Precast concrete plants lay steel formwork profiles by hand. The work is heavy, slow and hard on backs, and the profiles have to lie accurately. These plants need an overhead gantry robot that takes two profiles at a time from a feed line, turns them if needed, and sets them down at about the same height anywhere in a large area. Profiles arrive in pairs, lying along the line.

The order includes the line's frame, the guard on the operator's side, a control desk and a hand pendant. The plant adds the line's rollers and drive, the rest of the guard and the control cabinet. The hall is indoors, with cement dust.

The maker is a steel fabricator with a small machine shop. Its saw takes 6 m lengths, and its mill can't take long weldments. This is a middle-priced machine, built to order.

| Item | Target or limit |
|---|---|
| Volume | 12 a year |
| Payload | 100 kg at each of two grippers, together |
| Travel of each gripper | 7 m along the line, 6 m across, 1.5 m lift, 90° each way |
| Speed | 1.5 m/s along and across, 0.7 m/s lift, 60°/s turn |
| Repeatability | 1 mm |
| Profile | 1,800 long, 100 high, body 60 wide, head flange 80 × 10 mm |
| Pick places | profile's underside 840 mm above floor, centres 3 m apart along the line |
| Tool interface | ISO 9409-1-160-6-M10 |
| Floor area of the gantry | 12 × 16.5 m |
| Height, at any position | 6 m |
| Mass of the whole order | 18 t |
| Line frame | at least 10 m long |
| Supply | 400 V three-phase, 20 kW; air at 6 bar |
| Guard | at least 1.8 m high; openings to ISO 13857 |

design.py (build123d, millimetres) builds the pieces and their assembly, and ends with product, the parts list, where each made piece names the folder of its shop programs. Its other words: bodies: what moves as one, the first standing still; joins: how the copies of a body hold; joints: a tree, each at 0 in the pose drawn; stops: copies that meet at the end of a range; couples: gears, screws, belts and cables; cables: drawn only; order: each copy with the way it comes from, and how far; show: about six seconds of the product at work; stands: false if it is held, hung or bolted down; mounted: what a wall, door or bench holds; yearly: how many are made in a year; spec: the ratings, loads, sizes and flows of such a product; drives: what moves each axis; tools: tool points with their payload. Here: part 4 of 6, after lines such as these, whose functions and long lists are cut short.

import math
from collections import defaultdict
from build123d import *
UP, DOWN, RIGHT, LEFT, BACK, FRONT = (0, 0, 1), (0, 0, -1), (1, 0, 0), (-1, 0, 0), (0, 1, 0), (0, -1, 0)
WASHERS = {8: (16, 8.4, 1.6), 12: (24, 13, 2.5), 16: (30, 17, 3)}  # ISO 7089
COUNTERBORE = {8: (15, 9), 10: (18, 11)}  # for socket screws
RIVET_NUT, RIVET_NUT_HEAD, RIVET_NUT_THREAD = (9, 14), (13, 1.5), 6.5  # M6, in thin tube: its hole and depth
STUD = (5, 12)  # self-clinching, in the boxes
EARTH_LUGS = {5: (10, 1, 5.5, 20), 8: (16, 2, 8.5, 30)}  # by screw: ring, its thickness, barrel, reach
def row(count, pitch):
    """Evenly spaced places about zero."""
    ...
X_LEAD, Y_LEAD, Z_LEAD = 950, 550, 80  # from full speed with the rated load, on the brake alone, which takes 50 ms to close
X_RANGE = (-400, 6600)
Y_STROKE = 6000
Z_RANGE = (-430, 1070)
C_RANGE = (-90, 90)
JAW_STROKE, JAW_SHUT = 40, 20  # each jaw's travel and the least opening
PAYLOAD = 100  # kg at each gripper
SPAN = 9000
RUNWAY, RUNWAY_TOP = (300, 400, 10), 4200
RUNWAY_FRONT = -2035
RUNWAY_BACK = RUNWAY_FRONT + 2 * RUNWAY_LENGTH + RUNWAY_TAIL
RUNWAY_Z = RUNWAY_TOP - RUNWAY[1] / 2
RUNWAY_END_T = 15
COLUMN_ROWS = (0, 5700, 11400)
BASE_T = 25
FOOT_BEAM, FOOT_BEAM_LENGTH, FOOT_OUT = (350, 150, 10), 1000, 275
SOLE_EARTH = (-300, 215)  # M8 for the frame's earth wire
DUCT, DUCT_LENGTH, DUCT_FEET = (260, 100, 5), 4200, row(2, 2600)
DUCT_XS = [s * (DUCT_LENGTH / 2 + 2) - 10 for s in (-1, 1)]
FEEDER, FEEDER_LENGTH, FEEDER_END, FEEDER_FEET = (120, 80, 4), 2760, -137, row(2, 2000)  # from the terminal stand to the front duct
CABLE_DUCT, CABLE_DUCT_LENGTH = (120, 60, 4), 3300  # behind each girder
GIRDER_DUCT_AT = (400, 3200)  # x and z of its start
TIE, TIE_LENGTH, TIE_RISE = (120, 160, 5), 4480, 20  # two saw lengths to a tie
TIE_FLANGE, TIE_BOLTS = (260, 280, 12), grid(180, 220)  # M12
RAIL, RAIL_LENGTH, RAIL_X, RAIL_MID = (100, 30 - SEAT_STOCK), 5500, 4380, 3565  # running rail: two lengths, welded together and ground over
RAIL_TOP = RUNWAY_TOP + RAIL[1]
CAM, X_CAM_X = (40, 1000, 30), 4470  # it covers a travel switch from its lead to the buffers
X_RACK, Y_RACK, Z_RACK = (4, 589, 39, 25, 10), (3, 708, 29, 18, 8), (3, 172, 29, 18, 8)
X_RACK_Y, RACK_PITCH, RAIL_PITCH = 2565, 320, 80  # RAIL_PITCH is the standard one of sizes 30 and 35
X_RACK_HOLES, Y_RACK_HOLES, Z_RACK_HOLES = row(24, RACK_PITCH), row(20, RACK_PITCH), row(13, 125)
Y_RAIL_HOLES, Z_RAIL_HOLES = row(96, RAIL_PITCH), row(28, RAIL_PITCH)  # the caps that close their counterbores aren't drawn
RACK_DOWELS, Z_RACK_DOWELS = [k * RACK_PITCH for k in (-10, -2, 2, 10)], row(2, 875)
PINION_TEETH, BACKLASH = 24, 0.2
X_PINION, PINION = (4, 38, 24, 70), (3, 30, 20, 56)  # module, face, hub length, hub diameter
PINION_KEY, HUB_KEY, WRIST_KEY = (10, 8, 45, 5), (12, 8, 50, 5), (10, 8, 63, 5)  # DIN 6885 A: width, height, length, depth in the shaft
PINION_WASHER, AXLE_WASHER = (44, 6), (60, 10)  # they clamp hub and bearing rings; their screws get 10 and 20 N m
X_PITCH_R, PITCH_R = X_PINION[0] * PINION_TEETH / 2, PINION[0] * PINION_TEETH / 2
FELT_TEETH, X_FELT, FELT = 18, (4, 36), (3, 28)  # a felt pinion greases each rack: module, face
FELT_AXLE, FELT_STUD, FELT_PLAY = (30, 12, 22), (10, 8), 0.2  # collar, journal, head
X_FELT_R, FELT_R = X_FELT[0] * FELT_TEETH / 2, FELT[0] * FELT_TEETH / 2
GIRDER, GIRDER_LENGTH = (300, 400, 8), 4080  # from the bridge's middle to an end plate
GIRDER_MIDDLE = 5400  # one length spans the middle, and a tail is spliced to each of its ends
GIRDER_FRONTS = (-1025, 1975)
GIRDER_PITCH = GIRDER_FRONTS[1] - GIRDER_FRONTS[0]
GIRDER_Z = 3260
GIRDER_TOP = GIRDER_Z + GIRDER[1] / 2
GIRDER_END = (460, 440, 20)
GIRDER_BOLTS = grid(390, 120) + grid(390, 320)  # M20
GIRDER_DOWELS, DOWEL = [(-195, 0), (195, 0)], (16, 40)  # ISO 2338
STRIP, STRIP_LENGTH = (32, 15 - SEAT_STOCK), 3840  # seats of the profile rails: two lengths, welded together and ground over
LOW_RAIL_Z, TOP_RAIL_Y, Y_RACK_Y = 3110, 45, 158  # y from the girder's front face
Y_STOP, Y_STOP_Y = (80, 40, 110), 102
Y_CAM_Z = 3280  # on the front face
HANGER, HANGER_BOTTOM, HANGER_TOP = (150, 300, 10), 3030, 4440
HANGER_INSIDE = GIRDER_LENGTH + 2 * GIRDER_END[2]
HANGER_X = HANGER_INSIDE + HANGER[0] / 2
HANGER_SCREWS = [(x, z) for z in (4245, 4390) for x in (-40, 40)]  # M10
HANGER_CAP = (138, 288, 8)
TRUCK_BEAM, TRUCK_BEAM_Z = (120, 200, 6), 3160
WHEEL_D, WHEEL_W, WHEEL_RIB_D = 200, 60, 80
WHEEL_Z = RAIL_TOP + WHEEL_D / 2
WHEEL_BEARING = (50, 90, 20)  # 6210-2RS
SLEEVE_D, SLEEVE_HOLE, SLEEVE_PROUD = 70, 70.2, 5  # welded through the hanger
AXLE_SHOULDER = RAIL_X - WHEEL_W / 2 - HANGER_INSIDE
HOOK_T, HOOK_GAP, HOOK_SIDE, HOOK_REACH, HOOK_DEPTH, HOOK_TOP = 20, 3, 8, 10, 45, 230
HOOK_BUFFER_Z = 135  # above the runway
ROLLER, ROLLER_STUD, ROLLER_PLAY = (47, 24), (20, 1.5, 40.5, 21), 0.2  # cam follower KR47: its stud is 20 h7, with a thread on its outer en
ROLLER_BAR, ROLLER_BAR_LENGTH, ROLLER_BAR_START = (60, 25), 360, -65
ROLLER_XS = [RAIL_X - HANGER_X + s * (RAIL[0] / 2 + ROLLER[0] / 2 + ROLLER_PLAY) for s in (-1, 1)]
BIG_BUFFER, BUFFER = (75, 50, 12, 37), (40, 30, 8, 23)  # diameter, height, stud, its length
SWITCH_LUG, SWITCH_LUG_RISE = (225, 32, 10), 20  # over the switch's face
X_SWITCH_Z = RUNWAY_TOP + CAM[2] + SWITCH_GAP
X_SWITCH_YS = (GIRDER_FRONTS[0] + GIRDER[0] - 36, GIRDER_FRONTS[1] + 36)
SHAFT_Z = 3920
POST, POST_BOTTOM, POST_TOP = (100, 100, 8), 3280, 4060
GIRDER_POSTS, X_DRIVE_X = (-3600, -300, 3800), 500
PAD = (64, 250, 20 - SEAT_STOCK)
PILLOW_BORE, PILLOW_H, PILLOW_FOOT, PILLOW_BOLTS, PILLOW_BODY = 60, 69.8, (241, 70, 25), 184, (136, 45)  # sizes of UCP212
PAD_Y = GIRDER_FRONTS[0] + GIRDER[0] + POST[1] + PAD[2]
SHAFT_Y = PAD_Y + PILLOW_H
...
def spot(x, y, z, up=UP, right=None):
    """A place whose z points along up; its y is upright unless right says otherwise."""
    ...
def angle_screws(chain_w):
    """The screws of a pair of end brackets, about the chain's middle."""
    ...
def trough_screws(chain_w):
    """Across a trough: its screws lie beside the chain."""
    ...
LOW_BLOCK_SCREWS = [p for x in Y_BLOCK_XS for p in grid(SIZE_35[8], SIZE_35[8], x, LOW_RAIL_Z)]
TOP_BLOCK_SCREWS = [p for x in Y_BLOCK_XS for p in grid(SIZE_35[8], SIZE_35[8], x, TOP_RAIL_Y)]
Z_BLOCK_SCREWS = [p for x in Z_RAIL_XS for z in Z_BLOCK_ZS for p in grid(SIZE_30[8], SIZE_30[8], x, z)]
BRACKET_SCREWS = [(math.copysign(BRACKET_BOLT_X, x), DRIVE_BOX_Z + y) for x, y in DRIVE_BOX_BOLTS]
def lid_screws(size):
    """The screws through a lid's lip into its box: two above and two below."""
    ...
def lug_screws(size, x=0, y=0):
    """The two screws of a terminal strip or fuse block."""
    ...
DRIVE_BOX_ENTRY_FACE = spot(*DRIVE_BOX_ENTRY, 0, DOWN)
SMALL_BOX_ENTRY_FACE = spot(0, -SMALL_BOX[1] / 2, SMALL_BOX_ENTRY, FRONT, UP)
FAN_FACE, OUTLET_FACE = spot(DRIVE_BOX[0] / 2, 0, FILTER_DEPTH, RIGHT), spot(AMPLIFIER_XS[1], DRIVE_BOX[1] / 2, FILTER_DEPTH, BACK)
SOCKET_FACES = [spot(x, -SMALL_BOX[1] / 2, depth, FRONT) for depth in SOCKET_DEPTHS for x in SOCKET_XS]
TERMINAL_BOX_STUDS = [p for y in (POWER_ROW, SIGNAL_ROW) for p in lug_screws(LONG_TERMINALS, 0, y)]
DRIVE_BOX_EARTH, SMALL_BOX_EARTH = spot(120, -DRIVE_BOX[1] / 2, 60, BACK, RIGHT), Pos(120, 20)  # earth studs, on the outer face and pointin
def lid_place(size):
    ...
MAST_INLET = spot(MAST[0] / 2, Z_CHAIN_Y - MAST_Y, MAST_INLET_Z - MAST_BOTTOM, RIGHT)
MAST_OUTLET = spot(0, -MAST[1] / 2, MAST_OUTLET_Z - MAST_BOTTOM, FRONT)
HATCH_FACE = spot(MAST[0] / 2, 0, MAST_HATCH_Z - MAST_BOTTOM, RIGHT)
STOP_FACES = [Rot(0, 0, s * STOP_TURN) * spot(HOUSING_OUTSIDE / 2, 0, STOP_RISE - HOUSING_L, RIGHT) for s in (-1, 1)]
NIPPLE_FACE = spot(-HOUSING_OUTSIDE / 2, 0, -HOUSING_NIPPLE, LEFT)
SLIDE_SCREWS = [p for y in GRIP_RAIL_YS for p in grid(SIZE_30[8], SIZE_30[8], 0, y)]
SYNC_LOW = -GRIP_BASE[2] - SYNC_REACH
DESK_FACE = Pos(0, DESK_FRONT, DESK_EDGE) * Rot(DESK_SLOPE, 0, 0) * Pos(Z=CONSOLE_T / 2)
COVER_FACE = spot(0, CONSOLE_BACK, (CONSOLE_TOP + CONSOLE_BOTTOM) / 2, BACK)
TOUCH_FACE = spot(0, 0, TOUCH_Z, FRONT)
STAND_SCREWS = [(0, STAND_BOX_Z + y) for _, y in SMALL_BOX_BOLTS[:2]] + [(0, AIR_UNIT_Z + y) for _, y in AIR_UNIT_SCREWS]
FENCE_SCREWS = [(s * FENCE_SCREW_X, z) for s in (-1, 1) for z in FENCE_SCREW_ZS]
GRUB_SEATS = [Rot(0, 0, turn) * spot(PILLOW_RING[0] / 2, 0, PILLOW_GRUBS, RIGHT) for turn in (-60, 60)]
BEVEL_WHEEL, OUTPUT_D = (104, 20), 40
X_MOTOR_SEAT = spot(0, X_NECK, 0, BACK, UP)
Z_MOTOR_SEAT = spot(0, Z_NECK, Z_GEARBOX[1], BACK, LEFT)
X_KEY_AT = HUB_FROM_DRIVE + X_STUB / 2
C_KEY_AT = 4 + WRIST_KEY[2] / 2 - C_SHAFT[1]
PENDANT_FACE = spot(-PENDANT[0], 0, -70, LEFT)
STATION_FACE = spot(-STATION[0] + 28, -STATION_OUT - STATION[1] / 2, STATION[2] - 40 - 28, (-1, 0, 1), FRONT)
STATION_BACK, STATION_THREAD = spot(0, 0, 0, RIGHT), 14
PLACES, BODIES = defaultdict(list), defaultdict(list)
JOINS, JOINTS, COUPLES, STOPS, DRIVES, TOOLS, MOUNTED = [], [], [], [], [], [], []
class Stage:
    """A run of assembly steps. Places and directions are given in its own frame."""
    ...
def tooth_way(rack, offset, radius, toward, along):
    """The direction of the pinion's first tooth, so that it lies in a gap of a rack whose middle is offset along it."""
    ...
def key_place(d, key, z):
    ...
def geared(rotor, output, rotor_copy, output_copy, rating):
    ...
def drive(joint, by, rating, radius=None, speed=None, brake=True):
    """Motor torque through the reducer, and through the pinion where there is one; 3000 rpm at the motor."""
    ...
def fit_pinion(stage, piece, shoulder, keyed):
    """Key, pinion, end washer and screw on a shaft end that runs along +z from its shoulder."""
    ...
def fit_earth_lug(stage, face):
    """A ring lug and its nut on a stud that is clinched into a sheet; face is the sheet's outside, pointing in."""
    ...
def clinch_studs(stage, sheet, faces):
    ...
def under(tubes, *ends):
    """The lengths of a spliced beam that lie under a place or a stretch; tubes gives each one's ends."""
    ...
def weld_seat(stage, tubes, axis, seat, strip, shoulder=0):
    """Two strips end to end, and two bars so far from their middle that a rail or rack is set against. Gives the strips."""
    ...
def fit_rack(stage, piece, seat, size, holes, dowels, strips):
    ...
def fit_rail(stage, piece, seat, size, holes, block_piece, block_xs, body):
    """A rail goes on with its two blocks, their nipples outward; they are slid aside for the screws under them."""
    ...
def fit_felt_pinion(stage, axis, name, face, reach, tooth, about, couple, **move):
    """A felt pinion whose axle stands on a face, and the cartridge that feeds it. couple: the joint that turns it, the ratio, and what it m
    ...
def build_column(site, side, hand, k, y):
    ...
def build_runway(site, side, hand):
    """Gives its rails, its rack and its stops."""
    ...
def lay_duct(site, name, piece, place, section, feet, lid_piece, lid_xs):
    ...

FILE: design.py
def build_frame(site):
    """Columns, runways, ties and floor ducts. Gives the rails, racks and stops by side."""
    rails, racks, stops = {}, {}, {}
    for side, hand in ((-1, "left"), (1, "right")):
        for k, y in enumerate(COLUMN_ROWS, 1):
            build_column(site, side, hand, k, y)
        rails[side], racks[side], stops[side] = build_runway(site, side, hand)
    for end, y, name in ((-1, RUNWAY_FRONT, "front tie"), (1, RUNWAY_BACK, "rear tie")):
        face = spot(0, y + end * RUNWAY_END_T, RUNWAY_Z + TIE_RISE, (0, end, 0))
        tie, tubes = site.sub(face), []
        for side in (-1, 1):
            tubes.append(tie.put("Tie", spot(side * TIE_LENGTH / 2, 0, TIE_FLANGE[2] + TIE[0] / 2, BACK, RIGHT), (side, 0, 0), weld=tubes[:]))
            tie.put("Tie flange", Pos(side * SPAN / 2, 0), DOWN, weld=tubes[-1:])
        site.take(name, tie, (0, end, 0))
        for side in (-1, 1):
            site.screw("Washer M12", face * Pos(side * SPAN / 2, 0, TIE_FLANGE[2]), TIE_BOLTS)
            site.screw("Bolt M12x30", face * Pos(side * SPAN / 2, 0, TIE_FLANGE[2] + WASHERS[12][2]), TIE_BOLTS)
    for k, (x, y) in enumerate(((x, y) for y in COLUMN_ROWS[:2] for x in DUCT_XS), 1):
        lay_duct(site, f"floor duct {k}", "Inlet duct" if k == 1 else "Floor duct", Pos(x, y), DUCT, DUCT_FEET, "Duct lid", row(2, DUCT_LENGTH / 2))
    lay_duct(site, "feeder", "Feeder duct", spot(STAND_AT[0], FEEDER_END - FEEDER_LENGTH / 2, 0, UP, BACK), FEEDER, FEEDER_FEET, "Feeder lid", [0])
    site.screw("Earth lug M8", FRAME_EARTH)
    site.screw("Screw M8x20 with thread lock", FRAME_EARTH * Pos(Z=EARTH_LUGS[8][1]))
    return rails, racks, stops


FRAME_EARTH = spot(-SPAN / 2 - FOOT_OUT - SOLE_EARTH[0], COLUMN_ROWS[0] - SOLE_EARTH[1], BASE_T, UP, FRONT)
X_TROUGH_YS = [X_TROUGH_FRONT + (k + 0.5) * X_TROUGH[0] + X_FEED * (k > 1) for k in range(4)]
X_SUPPORT_YS = [y + v for y in X_TROUGH_YS for v in row(2, X_TROUGH[1])]
Y_TROUGH_XS = [Y_TROUGH_LEFT + (k + 0.5) * Y_TROUGH[0] for k in range(2)]
Y_SUPPORT_XS = [x + u for x in Y_TROUGH_XS for u in row(2, Y_TROUGH[1])]
Y_RAILS = (spot(0, -STRIP[1], LOW_RAIL_Z, FRONT), Pos(0, TOP_RAIL_Y, GIRDER_TOP + STRIP[1]))  # from a girder's front face
Y_RACK_PLACE = Pos(0, Y_RACK_Y, GIRDER_TOP + STRIP[1])
X_ROLLER_FACES = [spot(X_ROLLER_X, y, X_ROLLER_Z, RIGHT) for y in X_ROLLER_YS]
Y_ROLLER_FACE = spot(Y_ROLLER_X, GIRDER[0], Y_ROLLER_Z, FRONT)
X_ROLLER_REACH, Y_ROLLER_REACH = X_TROUGH_X - X_ROLLER_X, GIRDER[0] - Y_TROUGH_Y


def weld_bearing_post(stage, x, on, plate="Bearing pad"):
    post = stage.put("Bearing post", Pos(x, POST_Y, POST_BOTTOM) * Rot(0, 0, 180 * (x < 0)), BACK, weld=on)
    stage.put(plate, spot(x, PAD_Y - PAD[2], SHAFT_Z, BACK), BACK, weld=[post])


def build_girder(bridge, k):
    """One girder with its guides. Gives its rack and stops."""
    welded, stops, half = bridge.sub(Pos(Y=GIRDER_FRONTS[k])), [], GIRDER_MIDDLE / 2
    middle = welded.put("Girder", Pos(0, GIRDER[0] / 2, GIRDER_Z))
    tubes = {middle: (-half, half)}
    for side in (-1, 1):
        out, trip = (side, 0, 0), Y_STROKE / 2 + Y_SWITCHES[1][0] - Y_LEAD
        tail = welded.put("Girder tail", spot(side * half, GIRDER[0] / 2, GIRDER_Z, UP, out), out, weld=[middle])
        tubes[tail] = (side * half, side * GIRDER_LENGTH)
        welded.put("Girder end", spot(side * GIRDER_LENGTH, GIRDER[0] / 2, GIRDER_Z, out), out, weld=[tail])
        welded.put("Girder cam", spot(side * (trip + CAM[1] / 2), -CAM[0] / 2, Y_CAM_Z - CAM[2] / 2, UP, BACK), FRONT, weld=[tail])
        stops.append(welded.put("Carriage stop", Pos(side * ((Y_STROKE + PLATE_W + Y_STOP[0]) / 2 + BUFFER[1]), Y_STOP_Y, GIRDER_TOP), weld=[tail]))
    for seat, shoulder in zip(Y_RAILS, (0, -SIZE_35[0] / 2)):  # the top rail is the datum; the other is aligned to it by the carriage
        weld_seat(welded, tubes, RIGHT, seat, "Seating strip", shoulder)
    strips = weld_seat(welded, tubes, RIGHT, Y_RACK_PLACE, "Girder rack strip", Y_RACK[2] - Y_RACK[3])
    for x in Y_SUPPORT_XS:
        welded.put("Girder trough support", spot(x, Y_TROUGH_Y, GIRDER_TOP + POST[1] / 2, UP, BACK), weld=under(tubes, x))
    x, z = GIRDER_DUCT_AT
    welded.put("Girder duct", Pos(x + CABLE_DUCT_LENGTH / 2, GIRDER[0] + CABLE_DUCT[0] / 2, z), BACK, weld=under(tubes, x, x + CABLE_DUCT_LENGTH))
    welded.put("Girder roller stand", Y_ROLLER_FACE, BACK, weld=[middle])
    if k == 0:
        posts = bridge.sub()
        for x in GIRDER_POSTS:
            weld_bearing_post(posts, x, under(tubes, x))
        weld_bearing_post(posts, X_DRIVE_X, [middle], "Drive plate")
        welded.steps += posts.steps
    for seat in Y_RAILS:
        fit_rail(welded, "Carriage rail", seat, SIZE_35, Y_RAIL_HOLES, "Carriage block", [CARRIAGE_X + x for x in Y_BLOCK_XS], f"carriage {k + 1}")
    rack = fit_rack(welded, "Girder rack", Y_RACK_PLACE, Y_RACK, Y_RACK_HOLES, RACK_DOWELS, strips)
    bridge.take(f"girder {k + 1}", welded, UP if k else DOWN, 1600)
    return rack, stops

def build_wheel(truck, name, face, rail):
    """A wheel on its axle; face is the hanger's inner side, with z outward."""
    axle, wheel, (_, _, wide) = truck.sub(face), truck.sub(face * Pos(Z=AXLE_SHOULDER)), WHEEL_BEARING
    axle.put("Axle")
    axle.put("Axle washer", spot(0, 0, -SLEEVE_PROUD, DOWN), DOWN, 60)
    axle.screw("Button screw M10x25 with thread lock", spot(0, 0, -SLEEVE_PROUD - AXLE_WASHER[1], DOWN))
    tread = wheel.put("Wheel", body=name)
    for z, way in ((0, DOWN), (WHEEL_W - wide, UP)):
        rings = wheel.step([wheel.copy("Wheel bearing outer ring", Pos(Z=z), name), wheel.copy("Wheel bearing inner ring", Pos(Z=z))], way, 80)
        JOINS.append([rings[0], tread, "press"])
        if way == DOWN:
            wheel.put("Bearing spacer", Pos(Z=wide), travel=80)
    axle.take(name, wheel, UP, 150)
    axle.put("Axle washer", Pos(Z=AXLE_SHOULDER + WHEEL_W), travel=60)
    axle.screw("Button screw M10x25 with thread lock", Pos(Z=AXLE_SHOULDER + WHEEL_W + AXLE_WASHER[1]))
    wheel.joint(name, "hinge", "bridge", (0, 0, WHEEL_W / 2), UP)
    COUPLES.append({"follows": name, "drive": "bridge", "between": [tread, rail], "friction": True})  # it rolls on both lengths of its rail
    truck.steps += axle.steps


def build_truck(bridge, side, hand, rails):
    truck, out, x = bridge.sub(), (side, 0, 0), side * HANGER_X
    middles = [y + GIRDER[0] / 2 for y in GIRDER_FRONTS]
    beam = truck.put("Truck beam", spot(x, sum(middles) / 2, TRUCK_BEAM_Z, UP, BACK))
    flanges = []
    for y, way in zip(middles, (FRONT, BACK)):
        hanger = truck.put("Hanger", Pos(x, y, HANGER_BOTTOM), way, weld=[beam])
        truck.put("Axle sleeve", spot(side * HANGER_INSIDE, y, WHEEL_Z, out), out, weld=[hanger])
        cap = truck.put("Hanger cap", Pos(x, y, HANGER_TOP), weld=[hanger])
        flanges.append(truck.put("Hanger flange", spot(side * (HANGER_INSIDE - GIRDER_END[2]), y, GIRDER_Z, out), (-side, 0, 0), weld=[hanger]))
        if side > 0:
            truck.put("Switch lug", Pos(x + HANGER[0] / 2, X_SWITCH_YS[way == BACK], X_SWITCH_Z + SWITCH_LUG_RISE), out, weld=[hanger])
        if way == FRONT:
            weld_bearing_post(truck, x, [hanger])
            if side > 0:
                post = truck.put("Tow post", Pos(x, TOW_Y, HANGER_TOP + HANGER_CAP[2]), weld=[cap])
                truck.put("Tow arm", Pos(x, TOW_Y, TOW_TOP - TOW[1] / 2), weld=[post])
    for y, end in zip(middles, ("front", "rear")):
        build_wheel(truck, f"{hand} {end} wheel", spot(side * HANGER_INSIDE, y, WHEEL_Z, out), rails[0])
    if side > 0:
        switches = [(X_CAM_X, y) for y in X_SWITCH_YS]
        truck.screw("Travel switch", Pos(Z=X_SWITCH_Z), switches, 60)
        truck.screw("Switch nut", spot(0, 0, X_SWITCH_Z + SWITCH_LUG_RISE, DOWN), [(u, -v) for u, v in switches], 25)
    bridge.take(f"{hand} truck", truck, out)
    for y, flange in zip(middles, flanges):
        face = spot(side * GIRDER_LENGTH, y, GIRDER_Z, (-side, 0, 0))
        for u, v in GIRDER_DOWELS:
            bridge.put("Girder dowel", face * Pos(u, v, -DOWEL[1]), (-side, 0, 0), 80, press=[flange])
        bridge.screw("Bolt M20x45", face, GIRDER_BOLTS)


def build_x_drive(site, racks):
    """One gear motor turns both pinions through the cross shafts."""
    line = site.sub(Pos(X_DRIVE_X, SHAFT_Y, SHAFT_Z), "bridge")
    tooth = tooth_way(X_RACK, X_RACK_Y - SHAFT_Y, X_PITCH_R, UP, BACK)
    case, rotor = line.copy("X motor case", X_MOTOR_SEAT), line.copy("X motor rotor", X_MOTOR_SEAT, "X rotor")
    output = line.copy("X reducer output", spot(0, 0, 0, RIGHT, tooth), "cross shaft")
    line.step([line.copy("X reducer case"), case, rotor, output])
    pinions, bearings = {}, []
    for side, hand, piece in ((-1, "left", "Long cross shaft"), (1, "right", "Short cross shaft")):
        half = line.sub(spot(0, 0, 0, (side, 0, 0), tooth), "cross shaft")
        half.put("Hub key", key_place(OUTPUT_D, HUB_KEY, X_KEY_AT), RIGHT, 80)
        coupling, shaft = half.put("Coupling", Pos(Z=HUB_FROM_DRIVE), travel=150, clamp=[output]), half.sub()
        tube = shaft.put(piece, Pos(Z=SHAFT_START))
        shaft.put("Shaft journal", Pos(Z=SHAFT_START + SHAFT_LENGTHS[side]), travel=100, weld=[tube])
        half.take(f"{hand} cross shaft", shaft, UP, 150)
        JOINS.append([coupling, tube, "clamp"])
        line.steps += half.steps
        for x in sorted((x for x in (*GIRDER_POSTS, side * HANGER_X) if (x - X_DRIVE_X) * side > 0), key=lambda x: side * x):
            foot = spot(x - X_DRIVE_X, -PILLOW_H, 0, BACK, UP)
            inner = line.sub(spot(x - X_DRIVE_X, 0, 0, (-side, 0, 0), BACK), "cross shaft")
            line.step([line.copy("Pillow block", foot), inner.copy("Pillow block ring")], (side, 0, 0), X_PINION_OUT - side * x + 100)
            for seat in GRUB_SEATS:
                inner.screw("Grub screw", seat, travel=40)
            line.steps += inner.steps
            bearings.append(line.frame * foot)
        pinions[side] = fit_pinion(line, "Runway pinion", spot(side * JOURNAL_SHOULDER - X_DRIVE_X, 0, 0, (side, 0, 0), tooth), "cross shaft")
    fixing = site.sub(body="bridge")
    fixing.take("X drive", line, path=[[0, 0, -20], [0, 1500, 0], [0, 0, -330], [SPAN + 500, 0, 0]])
    fixing.screw("Screw M10x35", spot(X_DRIVE_X, PAD_Y - PAD[2], SHAFT_Z, FRONT), DRIVE_BOLTS)
    for foot in bearings:
        spots = [(u, 0) for u in row(2, PILLOW_BOLTS)]
        fixing.screw("Washer M16", foot * Pos(Z=PILLOW_FOOT[2]), spots, 250)
        fixing.screw("Bolt M16x45", foot * Pos(Z=PILLOW_FOOT[2] + WASHERS[16][2]), spots, 250)
    for side, hand in ((-1, "left"), (1, "right")):
        fit_felt_pinion(fixing, "X", f"{hand} felt pinion", spot(side * (HANGER_X + POST[0] / 2), POST_Y, X_FELT_Z, (side, 0, 0)), X_FELT_REACH, tooth_way(X_RACK, X_RACK_Y - POST_Y, X_FELT_R, UP, BACK),
                        RIGHT, ("bridge", math.degrees(1 / X_FELT_R), racks[side]), path=[[side * (FELT_STUD[1] + 1), 0, 0], [0, 0, -400]])
    site.steps += fixing.steps
    line.joint("cross shaft", "hinge", "bridge", (0, 0, 0), RIGHT)
    line.joint("X rotor", "hinge", "bridge", (0, X_NECK, 0), BACK)
    COUPLES.append({"follows": "cross shaft", "drive": "bridge", "ratio": math.degrees(1 / X_PITCH_R), "between": [pinions[-1], racks[-1]]})
    geared("X rotor", "cross shaft", rotor, output, X_RATING)
    drive("bridge", [case, rotor], X_RATING, X_PITCH_R, 1500)


def build_bridge(site, rails, racks, stops):
    bridge = site.sub(body="bridge")
    guides = [build_girder(bridge, k) for k in range(2)]
    for side, hand in ((-1, "left"), (1, "right")):
        build_truck(bridge, side, hand, rails[side])
    site.take("bridge", bridge, UP, 1600)
    site.joint("bridge", "slide", "frame", (0, GIRDER_FRONTS[0] + GIRDER_PITCH / 2, RAIL_TOP), BACK, X_RANGE)

    fixing = site.sub(body="bridge")
    for end, y, at in ((-1, GIRDER_FRONTS[0], X_RANGE[0]), (1, GIRDER_FRONTS[1] + GIRDER[0], X_RANGE[1])):
        outward, inward = (0, end, 0), (0, -end, 0)
        for side in (-1, 1):
            hook = fixing.put("Hook plate", spot(side * HANGER_X, y + end * HOOK_T * (side == end), RUNWAY_TOP, (0, -side, 0)), (-side, 0, 0))
            face = spot(side * HANGER_X, y + end * HOOK_T, 0, outward)
            fixing.screw("Screw M10x30", face, HANGER_SCREWS)
            buffer, = fixing.screw("Bridge buffer", spot(side * RAIL_X, y + end * HOOK_T, RUNWAY_TOP + HOOK_BUFFER_Z, outward))
            STOPS.append({"joint": "bridge", "at": at, "between": [buffer, stops[side][end > 0]]})
            fixing.screw("Nut M12", spot(side * RAIL_X, y, RUNWAY_TOP + HOOK_BUFFER_Z, inward), travel=25)
        middle = spot(-HANGER_X, y - end * (HANGER[1] + ROLLER_BAR[0] / 2), HANGER_SCREWS[0][1], UP, LEFT)
        guide = fixing.sub(middle)
        guide.put("Roller bar", Pos(ROLLER_BAR_START + ROLLER_BAR_LENGTH / 2, 0))
        for x, where in zip(ROLLER_XS, ("inner", "outer")):
            name, place = f"{'front' if end < 0 else 'rear'} {where} roller", Pos(x, 0, -ROLLER_BAR[1] / 2)
            guide.step([guide.copy("Side roller stud", place), guide.copy("Side roller ring", place, name)], DOWN, 80)
            guide.screw("Roller nut", Pos(x, 0, ROLLER_BAR[1] / 2), travel=30)
            guide.joint(name, "hinge", "bridge", (x, 0, -(ROLLER_BAR[1] + ROLLER[1]) / 2), UP)
        fixing.take(f"{'front' if end < 0 else 'rear'} side rollers", guide)
        fixing.screw("Screw M10x70", spot(-HANGER_X, y - end * (HANGER[1] + ROLLER_BAR[0]), 0, inward), HANGER_SCREWS[:2], 100)
    site.steps += fixing.steps
    build_x_drive(site, racks)
    return guides


def build_gripper(wrist, n, spindle):
    """Two cylinders close the jaws; a pinion between two racks keeps them centred."""
    body = f"gripper {n}"
    hand, flange = wrist.sub(Pos(Z=GRIPPER_Z), body), wrist.sub(Pos(Z=GRIPPER_Z), body)
    base = hand.put("Gripper base")
    hand.put("Sync pin", travel=100, press=[base])
    jaws = {1: f"jaw {n}", -1: f"counter jaw {n}"}
    for y in GRIP_RAIL_YS:
        seat = spot(0, y, -GRIP_BASE[2], DOWN)
        blocks = {hand.copy("Size 30 block", seat * Rot(0, 0, 180 * (s < 0)) * Pos(SLIDE_X, 0), jaws[s]): -s * (SLIDE_X - SIZE_30[6] / 2 - 1) for s in jaws}
        hand.step([hand.copy("Jaw rail", seat), *blocks], DOWN, 100)
        for holes, aside in ((GRIP_RAIL_HOLES[1:3], None), (GRIP_RAIL_HOLES[::3], blocks)):
            hand.screw("Screw M8x25", seat * Pos(Z=SIZE_30[1] - RAIL_BORE[1]), [(x, 0) for x in holes], aside=aside)
    racks, cylinders = {}, {}
    for side, jaw in jaws.items():
        half = hand.sub(spot(0, 0, 0, UP, (side, 0, 0)), jaw)
        slide, grip = half.sub(), Pos(SLIDE_X - SLIDE[0] / 2, 0, JAW_TOP)
        slide.put("Jaw slide", Pos(SLIDE_X, 0, JAW_TOP))
        slide.put("Jaw holder", grip, DOWN, 50)
        slide.screw("Screw M10x40", Pos(SLIDE_X - SLIDE[0] / 2, 0, SLIDE_TOP), [(x, 0) for x in JAW_SCREWS])
        spots = [(x, SYNC_RACK_Y) for x in SYNC_SCREWS]
        slide.screw("Washer M8", Pos(Z=SLIDE_TOP), spots)
        racks[side] = slide.put("Sync rack", Pos(0, SYNC_R, SLIDE_TOP + WASHERS[8][2]), travel=50)
        slide.screw("Screw M8x40 with thread lock", Pos(Z=SLIDE_TOP + WASHERS[8][2] + SYNC_RACK[1]), spots)
        half.take(jaw, slide, DOWN, 200)
        half.screw("Screw M8x30", spot(SLIDE_X, 0, JAW_TOP, DOWN), SLIDE_SCREWS)
        half.put("Jaw", grip, DOWN, 120)
        half.screw("Screw M8x60", grip * spot(JAW[0] + HOLDER[0], 0, 0, RIGHT), JAW_BOLTS)
        ram, face = half.sub(body=body), spot(CYLINDER_BLOCK_X + CYLINDER_BLOCK[0] / 2, 0, ROD_Z, RIGHT)
        ram.put("Cylinder block", Pos(CYLINDER_BLOCK_X, 0, -GRIP_BASE[2]))
        cylinders[side] = ram.step([ram.copy("Jaw cylinder body", face), ram.copy("Jaw cylinder rod", face, jaw)], RIGHT, 150)
        ram.screw("Screw M10x55", spot(CYLINDER_BLOCK_X - CYLINDER_BLOCK[0] / 2, 0, ROD_Z, LEFT), CYLINDER_BOLTS)
        half.take(f"{jaw} cylinder", ram, RIGHT, 150)
        half.body = body
        half.screw("Screw M8x40", Pos(CYLINDER_BLOCK_X, 0), CYLINDER_BLOCK_SCREWS)
        half.joint(jaw, "slide", body, (SLIDE_X, 0, SLIDE_TOP), LEFT, (0, JAW_STROKE))
        STOPS.extend({"joint": jaw, "at": at, "between": cylinders[side][::-1]} for at in (0, JAW_STROKE))
        hand.steps += half.steps
    wheel = f"sync pinion {n}"
    idler = hand.sub(Pos(Z=SYNC_LOW), wheel)
    pinion_copy = idler.put("Sync pinion")
    idler.put("Sync bush", way=DOWN, travel=40, press=[pinion_copy])
    hand.take(wheel, idler, DOWN, 200)
    hand.put("Circlip", Pos(Z=SYNC_LOW - CIRCLIP[0]), DOWN, 200, snap=[f"Sync pin-{n}"])
    hand.put("Gripper valve", Pos(VALVE_X, 0), FRONT, 300)
    hand.screw("Screw M5x40", Pos(VALVE_X, 0, VALVE[2]), VALVE_SCREWS, 50)
    hand.joint(wheel, "hinge", body, (0, 0, SYNC_LOW), UP)
    COUPLES.append({"follows": wheel, "drive": jaws[1], "ratio": math.degrees(1 / SYNC_R), "between": [pinion_copy, racks[1]]})
    COUPLES.append({"follows": jaws[-1], "drive": wheel, "ratio": math.radians(SYNC_R), "between": [racks[-1], pinion_copy]})
    force = round(0.6 * math.pi * CYLINDER_BORE ** 2 / 4)  # at 6 bar
    DRIVES.extend({"joint": jaws[s], "by": cylinders[s], "rated": force, "peak": force, "speed": 80} for s in jaws)
    TOOLS.append({"on": base, "at": hand.point(0, 0, JAW_TOP + JAW_VEE_Z), "payload_kg": PAYLOAD})
    flange.put("Tool pin", Pos(*TOOL_PIN_AT, (ADAPTER_T - TOOL_PIN[1]) / 2), DOWN, 60, press=[spindle])
    flange.put("Tool adapter", way=DOWN, travel=100)
    flange.screw("Screw M10x25", spot(0, 0, COUNTERBORE[10][1], DOWN), TOOL_BOLTS)
    flange.take(body, hand, DOWN, 100)
    flange.screw("Screw M8x30", spot(0, 0, COUNTERBORE[8][1] - GRIP_BASE[2], DOWN), ADAPTER_SCREWS, 200)
    wrist.steps += flange.steps


def build_wrist(mast, n):
    """The spindle runs in two taper roller bearings, under a gear motor that stands inside the mast."""
    turning = f"gripper {n}"
    wrist = mast.sub(Pos(0, MAST_Y))
    housing = wrist.put("Wrist housing", Pos(Z=HOUSING_TOP))

    def bearing(z, way):
        place = spot(0, 0, HOUSING_TOP - z, way)
        cup, _ = wrist.step([wrist.copy("Wrist bearing cup", place), wrist.copy("Wrist bearing cone", place, turning)], way, 100)
        JOINS.append([cup, housing, "press"])

    bearing(HOUSING_RIB[2], DOWN)
    wrist.put("Wrist seal", Pos(Z=HOUSING_TOP - HOUSING_L), DOWN, 60, press=[housing])
    spindle = wrist.put("Wrist spindle", Pos(Z=TOOL_Z), DOWN, 150, turning)
    wrist.put("Stop pin", Pos(*STOP_PIN_AT, TOOL_Z + 1), UP, 60, turning, press=[spindle])
    for face in STOP_FACES:
        wrist.put("Stop pin", Pos(Z=HOUSING_TOP) * face * Pos(Z=2 - STOP_PIN_DEPTH), Plane(face).z_dir, 60, press=[housing])
    wrist.screw("Grease nipple", Pos(Z=HOUSING_TOP) * NIPPLE_FACE, travel=30)
    bearing(HOUSING_RIB[1], UP)
    wrist.put("Lock nut", Pos(Z=TOOL_Z + SPINDLE_NUT), travel=60, body=turning)
    top = wrist.sub(Pos(Z=WRIST_TOP))
    top.put("Wrist plate", Pos(Z=-WRIST_PLATE[1]))
    seat = Pos(Z=C_GEARBOX[1])
    case, rotor, output = top.copy("C motor case", seat), top.copy("C motor rotor", seat, f"C rotor {n}"), top.copy("C reducer output", body=turning)
    top.step([top.copy("C reducer case"), case, rotor, output], UP, 100)
    top.screw("Screw M8x30", spot(0, 0, HOUSING_TOP - WRIST_TOP, DOWN), C_BOLTS)
    top.put("Wrist key", key_place(C_SHAFT[0], WRIST_KEY, C_KEY_AT), RIGHT, 60, turning)
    wrist.take(f"C drive {n}", top, UP, 100)
    wrist.screw("Screw M8x35", Pos(Z=WRIST_TOP), HOUSING_BOLTS, 50)
    build_gripper(wrist, n, spindle)
    mast.take(f"wrist {n}", wrist, DOWN, 400)
    mast.screw("Screw M10x35", Pos(0, MAST_Y, MAST_BOTTOM), MAST_FOOT_BOLTS)
    wrist.joint(turning, "hinge", mast.body, (0, 0, HOUSING_TOP - HOUSING_RIB[1]), UP, C_RANGE)
    wrist.joint(f"C rotor {n}", "hinge", mast.body, (0, 0, WRIST_TOP + C_GEARBOX[1]), UP)
    geared(f"C rotor {n}", turning, rotor, output, C_RATING)
    drive(turning, [case, rotor], C_RATING, speed=60)


def build_mast(carriage, n):
    """Gives the rack and the two strikers."""
    mast = carriage.sub(body=f"mast {n}")
    axis = Pos(0, MAST_Y, MAST_BOTTOM)
    tube = mast.put("Mast", axis)
    mast.put("Mast foot", Pos(0, MAST_Y, WRIST_TOP), DOWN, weld=[tube])
    strip = mast.put("Mast seat", spot(MAST_SEAT_X, MAST_SEAT_Y - MAST_SEAT[1], MAST_SEAT_Z, BACK, UP), BACK, weld=[tube])
    reach = Z_STOP[2] / 2 + BUFFER[1]
    heights = (Z_STOP_AT[1] + reach - Z_RANGE[0], Z_STOP_AT[1] - reach - Z_RANGE[1] - STRIKER[2])
    strikers = [mast.put("Striker", Pos((MAST[0] + STRIKER[0]) / 2, PLATE_FRONT - STRIKER_GAP - STRIKER[1] / 2, z), RIGHT, weld=[tube]) for z in heights]
    for x in Z_RAIL_XS:
        fit_rail(mast, "Mast rail", spot(x, MAST_SEAT_Y, Z_RAIL_Z, BACK, UP), SIZE_30, Z_RAIL_HOLES, "Size 30 block", [z - Z_RAIL_Z for z in Z_BLOCK_ZS], carriage.body)
    rack = fit_rack(mast, "Mast rack", spot(Z_RACK_AT[0], MAST_SEAT_Y, Z_RACK_AT[1], BACK, UP), Z_RACK, Z_RACK_HOLES, Z_RACK_DOWELS, {-1: strip, 1: strip})
    for face, way in ((MAST_INLET, RIGHT), (MAST_OUTLET, FRONT)):
        mast.put("Mast grommet", axis * face, way, 50, snap=[tube])
    build_wrist(mast, n)
    mast.put("Hatch cover", axis * HATCH_FACE, RIGHT, 50)
    mast.screw("Screw M5x8", axis * HATCH_FACE * Pos(Z=HATCH_COVER[2]), HATCH_SCREWS, 30)
    mast.put("Mast plug", Pos(0, MAST_Y, MAST_TOP), travel=40, press=[tube])
    carriage.take(f"mast {n}", mast, FRONT, 400)
    carriage.screw("Screw M8x30", spot(0, PLATE_BACK, 0, BACK), Z_BLOCK_SCREWS)
    carriage.joint(mast.body, "slide", carriage.body, (0, MAST_SEAT_Y, sum(Z_BLOCK_ZS) / 2), UP, Z_RANGE)
    return rack, strikers


def fit_gear_motor(carriage, axis, n, flange, seat, tooth, reach, rating, joint, rack, sense, speed):
    """A gear motor goes in with its pinion on, through the bore that centres it. Gives the pinion."""
    shaft, spinning = f"{axis} pinion {n}", f"{axis} rotor {n}"
    unit, way = carriage.sub(), Plane(flange).z_dir
    turned = spot(*flange.position, way, tooth)
    case, rotor = unit.copy(f"{axis} motor case", flange * seat), unit.copy(f"{axis} motor rotor", flange * seat, spinning)
    output = unit.copy(f"{axis} reducer output", turned, shaft)
    unit.step([unit.copy(f"{axis} reducer case", flange), case, rotor, output])
    pinion_copy = fit_pinion(unit, "Pinion", turned * spot(0, 0, PINION[1] + PINION[2] - reach, DOWN), shaft)
    carriage.take(f"{axis} drive {n}", unit, way, 150)
    carriage.screw("Screw M10x35", flange * Pos(Z=GEAR_FLANGE[2]), GEAR_BOLTS, 50)
    unit.joint(shaft, "hinge", carriage.body, flange.position, way)
    unit.joint(spinning, "hinge", carriage.body, (flange * seat).position, Plane(flange * seat).z_dir)
    COUPLES.append({"follows": shaft, "drive": joint, "ratio": sense * math.degrees(1 / PITCH_R), "between": [pinion_copy, rack]})
    geared(spinning, shaft, rotor, output, rating)
    drive(joint, [case, rotor], rating, PITCH_R, speed)
    return pinion_copy


def fit_button(stage, piece, face, panel_t):
    way = Plane(face).z_dir
    stage.put(piece, face, way, 40)
    stage.put("Contact block", face * Pos(Z=-panel_t), -way, 20)


def lid_earth(size):
    return spot(*LID_EARTH, size[2] + LID_FACE, DOWN)


def fit_lid(box, name, piece, size, button, colour):
    cover = box.sub()
    sheet, earth = cover.put(piece, lid_place(size)), lid_earth(size)
    clinch_studs(cover, sheet, [earth])
    fit_earth_lug(cover, earth)
    cover.put(f"{piece} gasket", Pos(Z=size[2] - GASKET_SQUEEZE), DOWN, 60, glue=[sheet])
    fit_button(cover, colour, Pos(*button, size[2] + LID_FACE), BOX_T)
    box.take(name, cover, UP, 100)
    for place in lid_screws(size):
        box.screw("Tapping screw", place, travel=30)


def fit_to_wall(box, piece, face, screws):
    """What covers an opening in a box's wall; each has a flange 3 thick."""
    box.put(piece, face, Plane(face).z_dir, 80)
    box.screw("Tapping screw", face * Pos(Z=3), screws, 30)


DRIVE_BOX_PLACE = spot(0, DRIVE_BOX_BACK, DRIVE_BOX_Z, FRONT)
MOUNT_FACE = BOX_T + MOUNT_PLATE[2]


def build_drive_box(carriage, n):
    for side in (-1, 1):
        carriage.put("Box bracket", spot(side * BRACKET_X, PLATE_FRONT, DRIVE_BOX_Z, (side, 0, 0), FRONT), FRONT, 400)
    carriage.screw("Screw M8x20 with thread lock", spot(0, PLATE_FRONT - BRACKET_T, 0, FRONT), BRACKET_SCREWS)
    box, shell = carriage.sub(DRIVE_BOX_PLACE), carriage.sub(DRIVE_BOX_PLACE)
    clinch_studs(shell, shell.put("Drive box"), [DRIVE_BOX_EARTH])
    fit_earth_lug(shell, DRIVE_BOX_EARTH)
    fit_to_wall(shell, "Cable entry", DRIVE_BOX_ENTRY_FACE, ENTRY_SCREWS)
    box.take(f"drive box {n}", shell, UP, 100)  # bedded in sealant round its four screw holes, which isn't drawn
    box.put("Mounting plate", Pos(Z=BOX_T))
    box.screw("Screw M8x20 with thread lock", Pos(Z=MOUNT_FACE), DRIVE_BOX_BOLTS, 250)
    for x in AMPLIFIER_XS:
        box.put("Servo amplifier", Pos(x, 0, MOUNT_FACE))
        box.screw("Screw M5x12", Pos(x, 0, MOUNT_FACE + LUG_T), AMPLIFIER_SCREWS, 250)
    for piece, size, at in (("Terminal block", TERMINALS, TERMINALS_AT), ("Fuse block", FUSES, FUSES_AT)):
        box.put(piece, Pos(*at, MOUNT_FACE))
        box.screw("Screw M5x12", Pos(Z=MOUNT_FACE + LUG_T), lug_screws(size, *at), 250)
    fit_to_wall(box, "Filter fan", FAN_FACE, FILTER_SCREWS)
    fit_to_wall(box, "Outlet filter", OUTLET_FACE, FILTER_SCREWS)
    box.screw("Standoff", Pos(*BOARD_AT, MOUNT_FACE), BOARD_HOLES, 250)
    box.put("Interface board", Pos(*BOARD_AT, MOUNT_FACE + STANDOFF[1]))
    box.screw("Screw M3x6", Pos(*BOARD_AT, MOUNT_FACE + STANDOFF[1] + BOARD[2]), BOARD_HOLES, 250)
    fit_lid(box, f"drive box lid {n}", "Drive box lid", DRIVE_BOX, DRIVE_BOX_BUTTON, "Black button")
    carriage.steps += box.steps


def lay_trough(stage, piece, places, size, chain_w, way):
    for place in places:
        stage.put(piece, place, way, 200)
        stage.screw("Screw M6x12 with thread lock", place * Pos(Z=TROUGH_T), [(x, y) for x in row(2, size[1]) for y in trough_screws(chain_w)], 200)


def hang_chain(stage, piece, place, chain_w, face, other, way, travel):
    """A chain goes in with its two angles, which are screwed to a face of the other body."""
    end = stage.sub(face, other)
    angles = [end.copy("Chain angle", Rot(0, 0, turn) * Pos(0, chain_w / 2 + ANGLE_PLAY)) for turn in (0, 180)]
    stage.step([stage.copy(piece, place), *angles], way, travel)
    end.screw("Screw M6x12 with thread lock", Pos(Z=ANGLE[3]), angle_screws(chain_w), 70)
    stage.steps += end.steps


def fix_chain(stage, face):
    """Its fixed end is screwed to the floor of a trough, whose underside is the face."""
    spots = [(0, y) for y in CHAIN_SCREWS]
    stage.screw("Screw M6x16", face * Pos(Z=TROUGH_T + CHAIN_WALL), spots, 150)
    stage.screw("Nut M6", face * spot(0, 0, 0, DOWN), spots, 30)


def fit_chain_roller(stage, piece, name, face, reach):
    way = Plane(face).z_dir
    stage.step([stage.copy(f"{piece} axle", face), stage.copy(piece, face, name)], way, 400)
    stage.joint(name, "hinge", stage.body, (face * Pos(Z=reach)).position, way)

def build_handling_unit(site, k, rack, stops):
    n = k + 1
    body = f"carriage {n}"
    carriage = site.sub(Pos(CARRIAGE_X, GIRDER_FRONTS[k]), body)
    plate = carriage.put("Carriage plate", spot(0, PLATE_BACK, PLATE_BOTTOM, FRONT))
    saddle = carriage.put("Saddle", Pos(Z=SADDLE_BOTTOM), BACK, weld=[plate])
    uprights = [carriage.put("Head upright", Pos(s * UPRIGHT_X, PLATE_BACK + UPRIGHT[1] / 2, SADDLE_TOP), weld=[plate, saddle]) for s in (-1, 1)]
    beam = carriage.put("Head beam", Pos(0, PLATE_BACK + HEAD_BEAM[0] / 2, HEAD_BOTTOM + HEAD_BEAM[1] / 2), weld=uprights)
    for side in (-1, 1):
        middle = Pos(side * HEAD_ARM_X, PLATE_BACK + HEAD_ARM_LENGTH / 2, HEAD_TOP + HEAD_ARM[1] / 2)
        arm = carriage.put("Head arm", middle * Rot(0, 0, 90), weld=[beam])
        for end in (-1, 1):
            carriage.put("Head arm cap", middle * spot(0, end * HEAD_ARM_LENGTH / 2, 0, (0, end, 0)), (0, end, 0), weld=[arm])
    hanger = carriage.put("Tow hanger", Pos(Y_TOW_X, Y_TROUGH_Y, Y_TOW_BOTTOM + TOW_FOOT[2]), DOWN, weld=[arm])
    carriage.put("Tow foot", Pos(Y_TOW_X, Y_TROUGH_Y, Y_TOW_BOTTOM), DOWN, weld=[hanger])
    carriage.put("Mast stop", Pos(Z_STOP_AT[0], PLATE_FRONT - Z_STOP[1] / 2, Z_STOP_AT[1]), FRONT, weld=[plate])
    z_buffers = [carriage.screw("Buffer", spot(Z_STOP_AT[0], PLATE_FRONT - Z_BUFFER_OUT, Z_STOP_AT[1] + s * Z_STOP[2] / 2, (0, 0, s)), travel=40)[0] for s in (1, -1)]
    for side, at, stop in zip((-1, 1), Y_RANGE, stops):
        buffer, = carriage.screw("Buffer", spot(side * PLATE_W / 2, Y_STOP_Y, SADDLE_BOTTOM + PLATE_T / 2, (side, 0, 0)), travel=40)
        STOPS.append({"joint": body, "at": at, "between": [buffer, stop]})
    carriage.screw("Travel switch", spot(0, Z_SWITCH_Y, 0, BACK, LEFT), [(-x, z) for x, z in Z_SWITCHES], 60)
    carriage.screw("Travel switch", spot(0, Y_SWITCH_Y, 0, FRONT), Y_SWITCHES, 60)
    carriage.screw("Switch nut", spot(0, PLATE_FRONT, 0, FRONT), Z_SWITCHES, 70)
    carriage.screw("Switch nut", spot(0, PLATE_BACK, 0, BACK), Y_SWITCHES, 60)
    mast_rack, strikers = build_mast(carriage, n)
    STOPS.extend({"joint": f"mast {n}", "at": at, "between": pair} for at, *pair in zip(Z_RANGE, strikers, z_buffers))
    offset = Z_RACK_AT[1] - Z_PINION_AT[1]
    z_pinion = fit_gear_motor(carriage, "Z", n, spot(Z_PINION_AT[0], PLATE_BACK, Z_PINION_AT[1], BACK), Z_MOTOR_SEAT, tooth_way(Z_RACK, offset, PITCH_R, RIGHT, UP), Z_SHAFT, Z_RATING, f"mast {n}", mast_rack, -1, 700)
    fit_felt_pinion(carriage, "Z", f"Z felt pinion {n}", spot(Z_FELT_AT[0], PLATE_FRONT, Z_FELT_AT[1], FRONT), Z_FELT_REACH, tooth_way(Z_RACK, math.pi * FELT[0] / 2 - offset, FELT_R, RIGHT, UP),
                    BACK, (f"Z pinion {n}", -PINION_TEETH / FELT_TEETH, z_pinion), way=FRONT, travel=100)
    site.take(body, carriage, (0, -1, 1), 300)

    fixing = site.sub(carriage.frame, body)
    fixing.screw("Screw M8x30", spot(0, PLATE_FRONT, 0, FRONT), LOW_BLOCK_SCREWS)
    fixing.screw("Screw M8x30", Pos(Z=SADDLE_TOP), TOP_BLOCK_SCREWS, 50)
    fit_gear_motor(fixing, "Y", n, Pos(*Y_PINION_AT, SADDLE_TOP), Y_MOTOR_SEAT, tooth_way(Y_RACK, -CARRIAGE_X - Y_PINION_AT[0], PITCH_R, BACK, RIGHT), Y_SHAFT, Y_RATING, body, rack, 1, 1500)
    fit_felt_pinion(fixing, "Y", f"Y felt pinion {n}", spot(*Y_FELT_AT, SADDLE_TOP, DOWN), Y_FELT_REACH, tooth_way(Y_RACK, -CARRIAGE_X - Y_FELT_AT[0], FELT_R, BACK, RIGHT),
                    UP, (body, math.degrees(1 / FELT_R), rack), travel=100)
    fixing.joint(body, "slide", "bridge", (0, TOP_RAIL_Y, SADDLE_BOTTOM), RIGHT, Y_RANGE)
    build_drive_box(fixing, n)

    fixing.body = f"mast {n}"
    hang_chain(fixing, "Mast chain", spot((MAST[0] / 2 + BRACKET_X) / 2, Z_CHAIN_Y, Z_CHAIN_BEND, FRONT, UP), CHAIN_W, spot(BRACKET_X, Z_CHAIN_Y, Z_CHAIN_FIXED, LEFT, UP), body, DOWN, 150)
    fixing.screw("Screw M6x12 with thread lock", spot(MAST[0] / 2 + CHAIN_WALL, Z_CHAIN_Y, Z_CHAIN_MOVING, RIGHT), [(u, 0) for u in CHAIN_SCREWS], 100)
    site.steps += fixing.steps

    girder = site.sub(Pos(0, GIRDER_FRONTS[k] + Y_TROUGH_Y), "bridge")
    floor = GIRDER_TOP + POST[1]
    lay_trough(girder, "Girder trough", [Pos(x, 0, floor) for x in Y_TROUGH_XS], Y_TROUGH, CHAIN_W, UP)
    hang_chain(girder, "Girder chain", spot(Y_CHAIN_BEND, 0, Y_CHAIN_LOW + Y_CHAIN_R, BACK), CHAIN_W, spot(CARRIAGE_X + Y_TOW_X, 0, Y_TOW_BOTTOM, DOWN), body, RIGHT, 300)
    fix_chain(girder, Pos(Y_CHAIN_FIXED, 0, floor))
    fit_chain_roller(girder, "Girder chain roller", f"girder chain roller {n}", Pos(Y=-Y_TROUGH_Y) * Y_ROLLER_FACE, Y_ROLLER_REACH)
    site.steps += girder.steps


Y_MOTOR_SEAT = Pos(Z=Y_GEARBOX[1]) * Rot(0, 0, 180)


def build_runway_chain(site):
    floor = RUNWAY_TOP + X_SUPPORT[1]
    lay_trough(site, "Runway trough", [spot(X_TROUGH_X, y, floor, UP, BACK) for y in X_TROUGH_YS], X_TROUGH, X_CHAIN_W, RIGHT)
    hang_chain(site, "Runway chain", spot(X_TROUGH_X, X_CHAIN_BEND, X_CHAIN_LOW + X_CHAIN_R, RIGHT), X_CHAIN_W, spot(X_TROUGH_X, TOW_Y, TOW_TOP, UP, BACK), "bridge", (0, -10, 1), 1500)
    fix_chain(site, spot(X_TROUGH_X, X_CHAIN_FIXED, floor, UP, BACK))
    for k, face in enumerate(X_ROLLER_FACES, 1):
        fit_chain_roller(site, "Runway chain roller", f"runway chain roller {k}", face, X_ROLLER_REACH)


def build_line(site):
    for k, middle in enumerate(LINE_MIDS):
        module, beams, feet = site.sub(), [], []
        for x in LINE_ROWS:
            beams.append(module.put("Line beam", spot(x, middle, LINE_TOP - LINE_BEAM[1] / 2, UP, BACK)))
            for y in LINE_LEG_YS:
                leg = module.put("Line leg", Pos(x, middle + y, LINE_FOOT[2]), DOWN, weld=beams[-1:])
                feet.append((module.put("Line foot", Pos(x, middle + y), DOWN, weld=[leg]), Pos(x, middle + y, LINE_FOOT[2])))
        for y in BEARER_YS:
            if abs(y - middle) < LINE_LENGTH / 2:
                module.put("Line bearer", Pos(sum(LINE_ROWS) / 2, y, LINE_TOP + BEARER[1] / 2), weld=beams)
        site.take(f"line module {k + 1}", module, UP, 200)
        for foot, face in feet:
            site.anchor(foot, 12, face, LINE_ANCHORS)


SIDE_BOX_PLACE = spot(CONSOLE_W / 2 + CONSOLE_SIDE_T + SMALL_BOX[1] / 2, SIDE_BOX_BACK, SIDE_BOX_Z, FRONT, DOWN)
STAND_FACE = STAND_AT[1] - STAND[1] / 2 - RIVET_NUT_HEAD[1]
STAND_BOX_PLACE = spot(STAND_AT[0], STAND_FACE, STAND_BOX_Z, FRONT)
AIR_UNIT_PLACE = spot(STAND_AT[0] + SMALL_BOX_BOLTS[-1][0], STAND_FACE, AIR_UNIT_Z, FRONT)
SIDE_WAY = spot(CONSOLE_W / 2, SIDE_BOX_BACK - SMALL_BOX_ENTRY, SIDE_BOX_Z, LEFT)
CONSOLE_PORT = spot(-CONSOLE_POST[0] / 2, 0, CONSOLE_PORT_Z, LEFT)


def small_box(stage, piece, place, studs):
    """A box with its studs. Gives the box, and the stage that it is built on."""
    shell = stage.sub(place)
    sheet = shell.put(piece)
    clinch_studs(shell, sheet, [SMALL_BOX_EARTH, *(Pos(*p) for p in studs)])
    return sheet, shell


def fit_terminals(box, size, *strips):
    for piece, y in strips:
        box.put(piece, Pos(0, y, BOX_T))
        box.screw("Nut M5", Pos(Z=BOX_T + LUG_T), lug_screws(size, 0, y), 200)
    fit_earth_lug(box, SMALL_BOX_EARTH)


def build_console(site):
    console = site.sub(Pos(*CONSOLE_AT))
    foot = console.put("Console foot")
    post = console.put("Console post", Pos(Z=CONSOLE_FOOT[2]), weld=[foot])
    for turn in (0, 90, 180, 270):
        console.put("Console gusset", Rot(0, 0, turn) * spot(CONSOLE_POST[0] / 2, GUSSET[2] / 2, CONSOLE_FOOT[2], FRONT), weld=[foot, post])
    plate = console.put("Console plate", Pos(Z=CONSOLE_BOTTOM - CONSOLE_PLATE[2]), weld=[post])
    floor = console.put("Console floor", weld=[plate])
    skins = [floor, console.put("Console desk", weld=[floor]), console.put("Console front")]
    clinch_studs(console, skins[-1], [Pos(*p, CONSOLE_TOP - CONSOLE_T) for p in COVER_STUDS])
    console.put("Console left side", spot(-CONSOLE_W / 2 - CONSOLE_SIDE_T, 0, 0, RIGHT), LEFT, weld=skins)
    side = console.put("Console right side", spot(CONSOLE_W / 2, 0, 0, RIGHT), RIGHT, weld=skins)
    sheet, shell = small_box(console, "Small box", SIDE_BOX_PLACE, lug_screws(TERMINALS))
    console.take("side box", shell, RIGHT, 300)
    JOINS.append([sheet, side, "weld"])
    console.put("Console grommet", SIDE_WAY, LEFT, 30, snap=[side])
    console.put("Post grommet", Pos(Z=CONSOLE_BOTTOM + CONSOLE_T), travel=30, snap=[plate])
    console.screw("Cable gland", CONSOLE_PORT)
    panel = console.step([console.copy("Touch panel", TOUCH_FACE), console.copy("Touch screen", TOUCH_FACE * Pos(Z=TOUCH[2] - 2))], FRONT, 100)
    JOINS.append([*panel, "glue"])
    console.screw("Screw M5x8", TOUCH_FACE * spot(0, 0, -CONSOLE_T, DOWN), TOUCH_SCREWS, 200)
    colours = ("Green button", "White button", "Green button", "Yellow button", "White button", "Stop button", *["Black button"] * 3, "Mode switch")
    for colour, at in zip(colours, DESK_BUTTONS):
        fit_button(console, colour, DESK_FACE * Pos(*at), CONSOLE_T)
    box = console.sub(SIDE_BOX_PLACE)
    fit_terminals(box, TERMINALS, ("Terminal block", 0))
    fit_lid(box, "side box lid", "Small box lid", SMALL_BOX, SMALL_BOX_BUTTON, "Black button")
    console.steps += box.steps
    console.step([console.copy("Console cover")], path=[[0, 0, STUD[1]], [0, 50, 0]])
    console.screw("Tapping screw", COVER_FACE * Pos(Z=CONSOLE_T), COVER_SCREWS, 30)
    site.take("console", console)
    site.anchor(foot, 12, console.frame * Pos(Z=CONSOLE_FOOT[2]), CONSOLE_ANCHORS)


def stand_post(site, name, piece, place, face, spots, arm=False):
    """A post on its foot, with rivet nuts at spots of a face."""
    post = site.sub(place)
    foot = post.put("Post foot")
    tube = post.put(piece, Pos(Z=FENCE_FOOT[2]), weld=[foot])
    if arm:
        post.put("Station arm", Pos(FENCE_POST[0] / 2, STATION_ARM / 2 - STATION_X, STATION_Z), RIGHT, weld=[tube])
    JOINS.extend([nut, tube, "crimp"] for nut in post.screw("Rivet nut", face, spots, 30))
    if piece != "Stand leg":
        post.put("Post plug", Pos(Z=FENCE_H), travel=40, press=[tube])
    site.take(name, post)
    site.anchor(foot, 12, place * Pos(Z=FENCE_FOOT[2]), FENCE_ANCHORS)


def build_terminal_stand(site):
    for k, (x, _) in enumerate(SMALL_BOX_BOLTS[::2], 1):
        stand_post(site, f"stand leg {k}", "Stand leg", Pos(STAND_AT[0] + x, STAND_AT[1]), spot(0, -STAND[1] / 2, 0, FRONT), STAND_SCREWS)
    box = site.sub(STAND_BOX_PLACE)
    box.take("terminal box", small_box(site, "Terminal box", STAND_BOX_PLACE, TERMINAL_BOX_STUDS)[1])
    box.screw("Screw M6x20", Pos(Z=BOX_T), SMALL_BOX_BOLTS, 200)
    fit_to_wall(box, "Cable entry", SMALL_BOX_ENTRY_FACE, ENTRY_SCREWS)
    for face in SOCKET_FACES:
        fit_to_wall(box, "Base socket", face, SOCKET_SCREWS)
    fit_terminals(box, LONG_TERMINALS, ("Power terminals", POWER_ROW), ("Signal terminals", SIGNAL_ROW))
    fit_lid(box, "terminal box lid", "Small box lid", SMALL_BOX, SMALL_BOX_BUTTON, "Blue button")
    site.steps += box.steps
    site.put("Air service unit", AIR_UNIT_PLACE, FRONT)
    site.screw("Screw M6x20", AIR_UNIT_PLACE * Pos(Z=3), AIR_UNIT_SCREWS)


FENCE_FRONT_XS = [FENCE_X - FENCE_CORNER - FENCE_PITCH, FENCE_X - FENCE_CORNER]
FENCE_SIDE_YS = [FENCE_Y - FENCE_CORNER - k * FENCE_PITCH for k in range(4)]
MESH_OFF = FENCE_POST[1] / 2 + RIVET_NUT_HEAD[1]  # from a post's middle to the panels
STATION_X = FENCE_POST[1] / 2 - 2 * FENCE_POST[2]  # and to the station's back
STATION_PLACE = Pos(FENCE_X - STATION_X, FENCE_SIDE_YS[2], STATION_Z)
PENDANT_PLACE = Pos(FENCE_X + MESH_OFF, *PENDANT_AT)


def build_fence(site):
    # The guard runs on round the whole cell, with an interlocked door; only this stretch of it is drawn
    half, middle = FENCE_POST[0] / 2, MESH_BOTTOM + MESH_H / 2
    posts = [spot(x, FENCE_Y, 0) for x in FENCE_FRONT_XS] + [spot(FENCE_X, y, 0, UP, FRONT) for y in FENCE_SIDE_YS]  # +y is the guarded side
    for k, post in enumerate(posts, 1):
        stand_post(site, f"fence post {k}", "Corner post" if k == 2 else "Fence post", post, spot(0, half, 0, BACK), FENCE_SCREWS, arm=k == 5)
    station = site.sub(STATION_PLACE)
    colours = ("Station green button", "Station white button", "Station red button", "Station red button", "Station white button")
    station.step([station.copy("Button station"), station.copy("Station stop", STATION_FACE * Pos(STATION_STOP, 0)),
                  *(station.copy("Station cap", Pos(Y=-STATION_OUT - y)) for y in (0, STATION[1] - STATION_CAP)),
                  *(station.copy(colour, STATION_FACE * Pos(x, 0)) for colour, x in zip(colours, STATION_BUTTONS))], LEFT)
    station.screw("Screw M6x40", STATION_BACK * Pos(Z=STATION_ARM), STATION_SCREWS)
    site.steps += station.steps
    panels = []
    for piece, a, b in zip(("Duct panel", "Corner panel", "Mesh panel", "Mesh panel", "Mesh panel"), posts, posts[1:]):
        start, end = (a * Pos(half, MESH_OFF, middle)).position, (b * Pos(-half, MESH_OFF, middle)).position
        way = Vector(UP).cross(end - start).normalized()
        panels.append(site.put(piece, spot(*(start + end) / 2, way), way, 20))  # short of the anchors' heads
        for post, side in ((a, 1), (b, -1)):
            face, spots = post * spot(side * FENCE_SCREW_X, MESH_OFF + MESH_WIRE, 0, BACK, (side, 0, 0)), [(0, -side * z) for z in FENCE_SCREW_ZS]
            site.screw("Mesh clip", face, spots, 30)
            site.screw("Screw M6x20", face * Pos(Z=MESH_CLIP[2]), spots, 30)
    pendant = site.sub(PENDANT_PLACE)
    parts = [pendant.copy("Pendant"), pendant.copy("Pendant keys", PENDANT_FACE), pendant.copy("Pendant stop", PENDANT_FACE)]
    JOINS.append([parts[0], panels[3], "magnet"])  # its hook carries it, and the magnet only keeps it from swinging
    site.step(parts, path=[[0, 0, 25], [-200, 0, 0]])


def lay_work(site):
    for k, y in enumerate(PROFILE_YS, 1):
        name = f"profile {k}"
        site.put("Formwork profile", spot(PROFILE_X, y, BEARER_TOP + PROFILE[1] / 2, UP, BACK), body=name)
        site.joint(name, "turn-slide", "frame", (PROFILE_X, y, BEARER_TOP), UP, loose=True)
        JOINTS[-1]["range"] = {"slide": [0, 1000], "turn": [-90, 90]}


SITE = Stage("frame")
BODIES["frame"] = []
X_RAILS, X_RACKS, X_STOPS = build_frame(SITE)
build_line(SITE)
for girder_index, (girder_rack, girder_stops) in enumerate(build_bridge(SITE, X_RAILS, X_RACKS, X_STOPS)):
    build_handling_unit(SITE, girder_index, girder_rack, girder_stops)
build_runway_chain(SITE)
build_terminal_stand(SITE)
build_fence(SITE)
build_console(SITE)
lay_work(SITE)


def copies(piece, shape):
    return [place * shape for place in PLACES[piece]]


# ======================================== cables and hoses ========================================
CABLES = []
POWER, SIGNAL, AIR, CORD, EARTH = "black rubber", "dark grey rubber", "#2a5fa8 rubber", "black rubber", "#9fb520 rubber"
BEND = 3.2  # least bending radius, in diameters


def rounded(d, way):
    """Marks along straight runs, with each corner rounded: (body, place, heading)."""
    runs = [b[1] - a[1] for a, b in zip(way, way[1:])]
    marks = [(*way[0][:2], runs[0])]
    for (body, corner, radius), before, after in zip(way[1:], runs, runs[1:]):
        reach = (radius or BEND * d) * math.tan(math.radians(before.get_angle(after)) / 2)
        marks += [(body, corner - before.normalized() * reach, before), (body, corner + after.normalized() * reach, after)]
    marks.append((*way[-1][:2], runs[-1]))
    return [m for m, last in zip(marks, [None, *marks]) if not last or (m[1] - last[1]).length > 1]


def add_cable(d, finish, marks):
    CABLES.append({"d": d, "finish": finish, "through": [[body, [round(v, 1) for v in at], [round(v, 4) for v in heading.normalized()]] for body, at, heading in marks]})


def lay(d, finish, way):
    add_cable(d, finish, rounded(d, way))


def drape(d, way, end):
    """A loose cord that curves through its points, and is then laid along end."""
    places = [at for _, at, _ in way + end[:1]]
    runs = [(b - a).normalized() for a, b in zip(places, places[1:])]
    add_cable(d, CORD, [(body, at, before + after) for (body, at, _), before, after in zip(way, runs[:1] + runs, runs)] + rounded(d, end))


def lane(way, side, offset):
    """The way that runs beside another; side is the direction of the offset at its start."""
    runs, side = [(b[1] - a[1]).normalized() for a, b in zip(way, way[1:])], Vector(side)
    moved = [(way[0][0], way[0][1] + side * offset, 0)]
    for (body, corner, radius), before, after in zip(way[1:], runs, [*runs[1:], runs[-1]]):
        mitre = (before + after).normalized()
        moved.append((body, corner + (side - before * (side.dot(mitre) / before.dot(mitre))) * offset, radius))
        side -= mitre * (2 * side.dot(mitre))
    return moved


def plug(motor, k, size):
    """A point straight before the mouth of a motor's socket, and the mouth itself."""
    return [tuple((PLACES[f"{motor} motor case"][k] * Pos(size[0] / 2 + PLUG_D / 2, 0, size[1] - PLUG_END + out)).position) for out in (90, 0)]
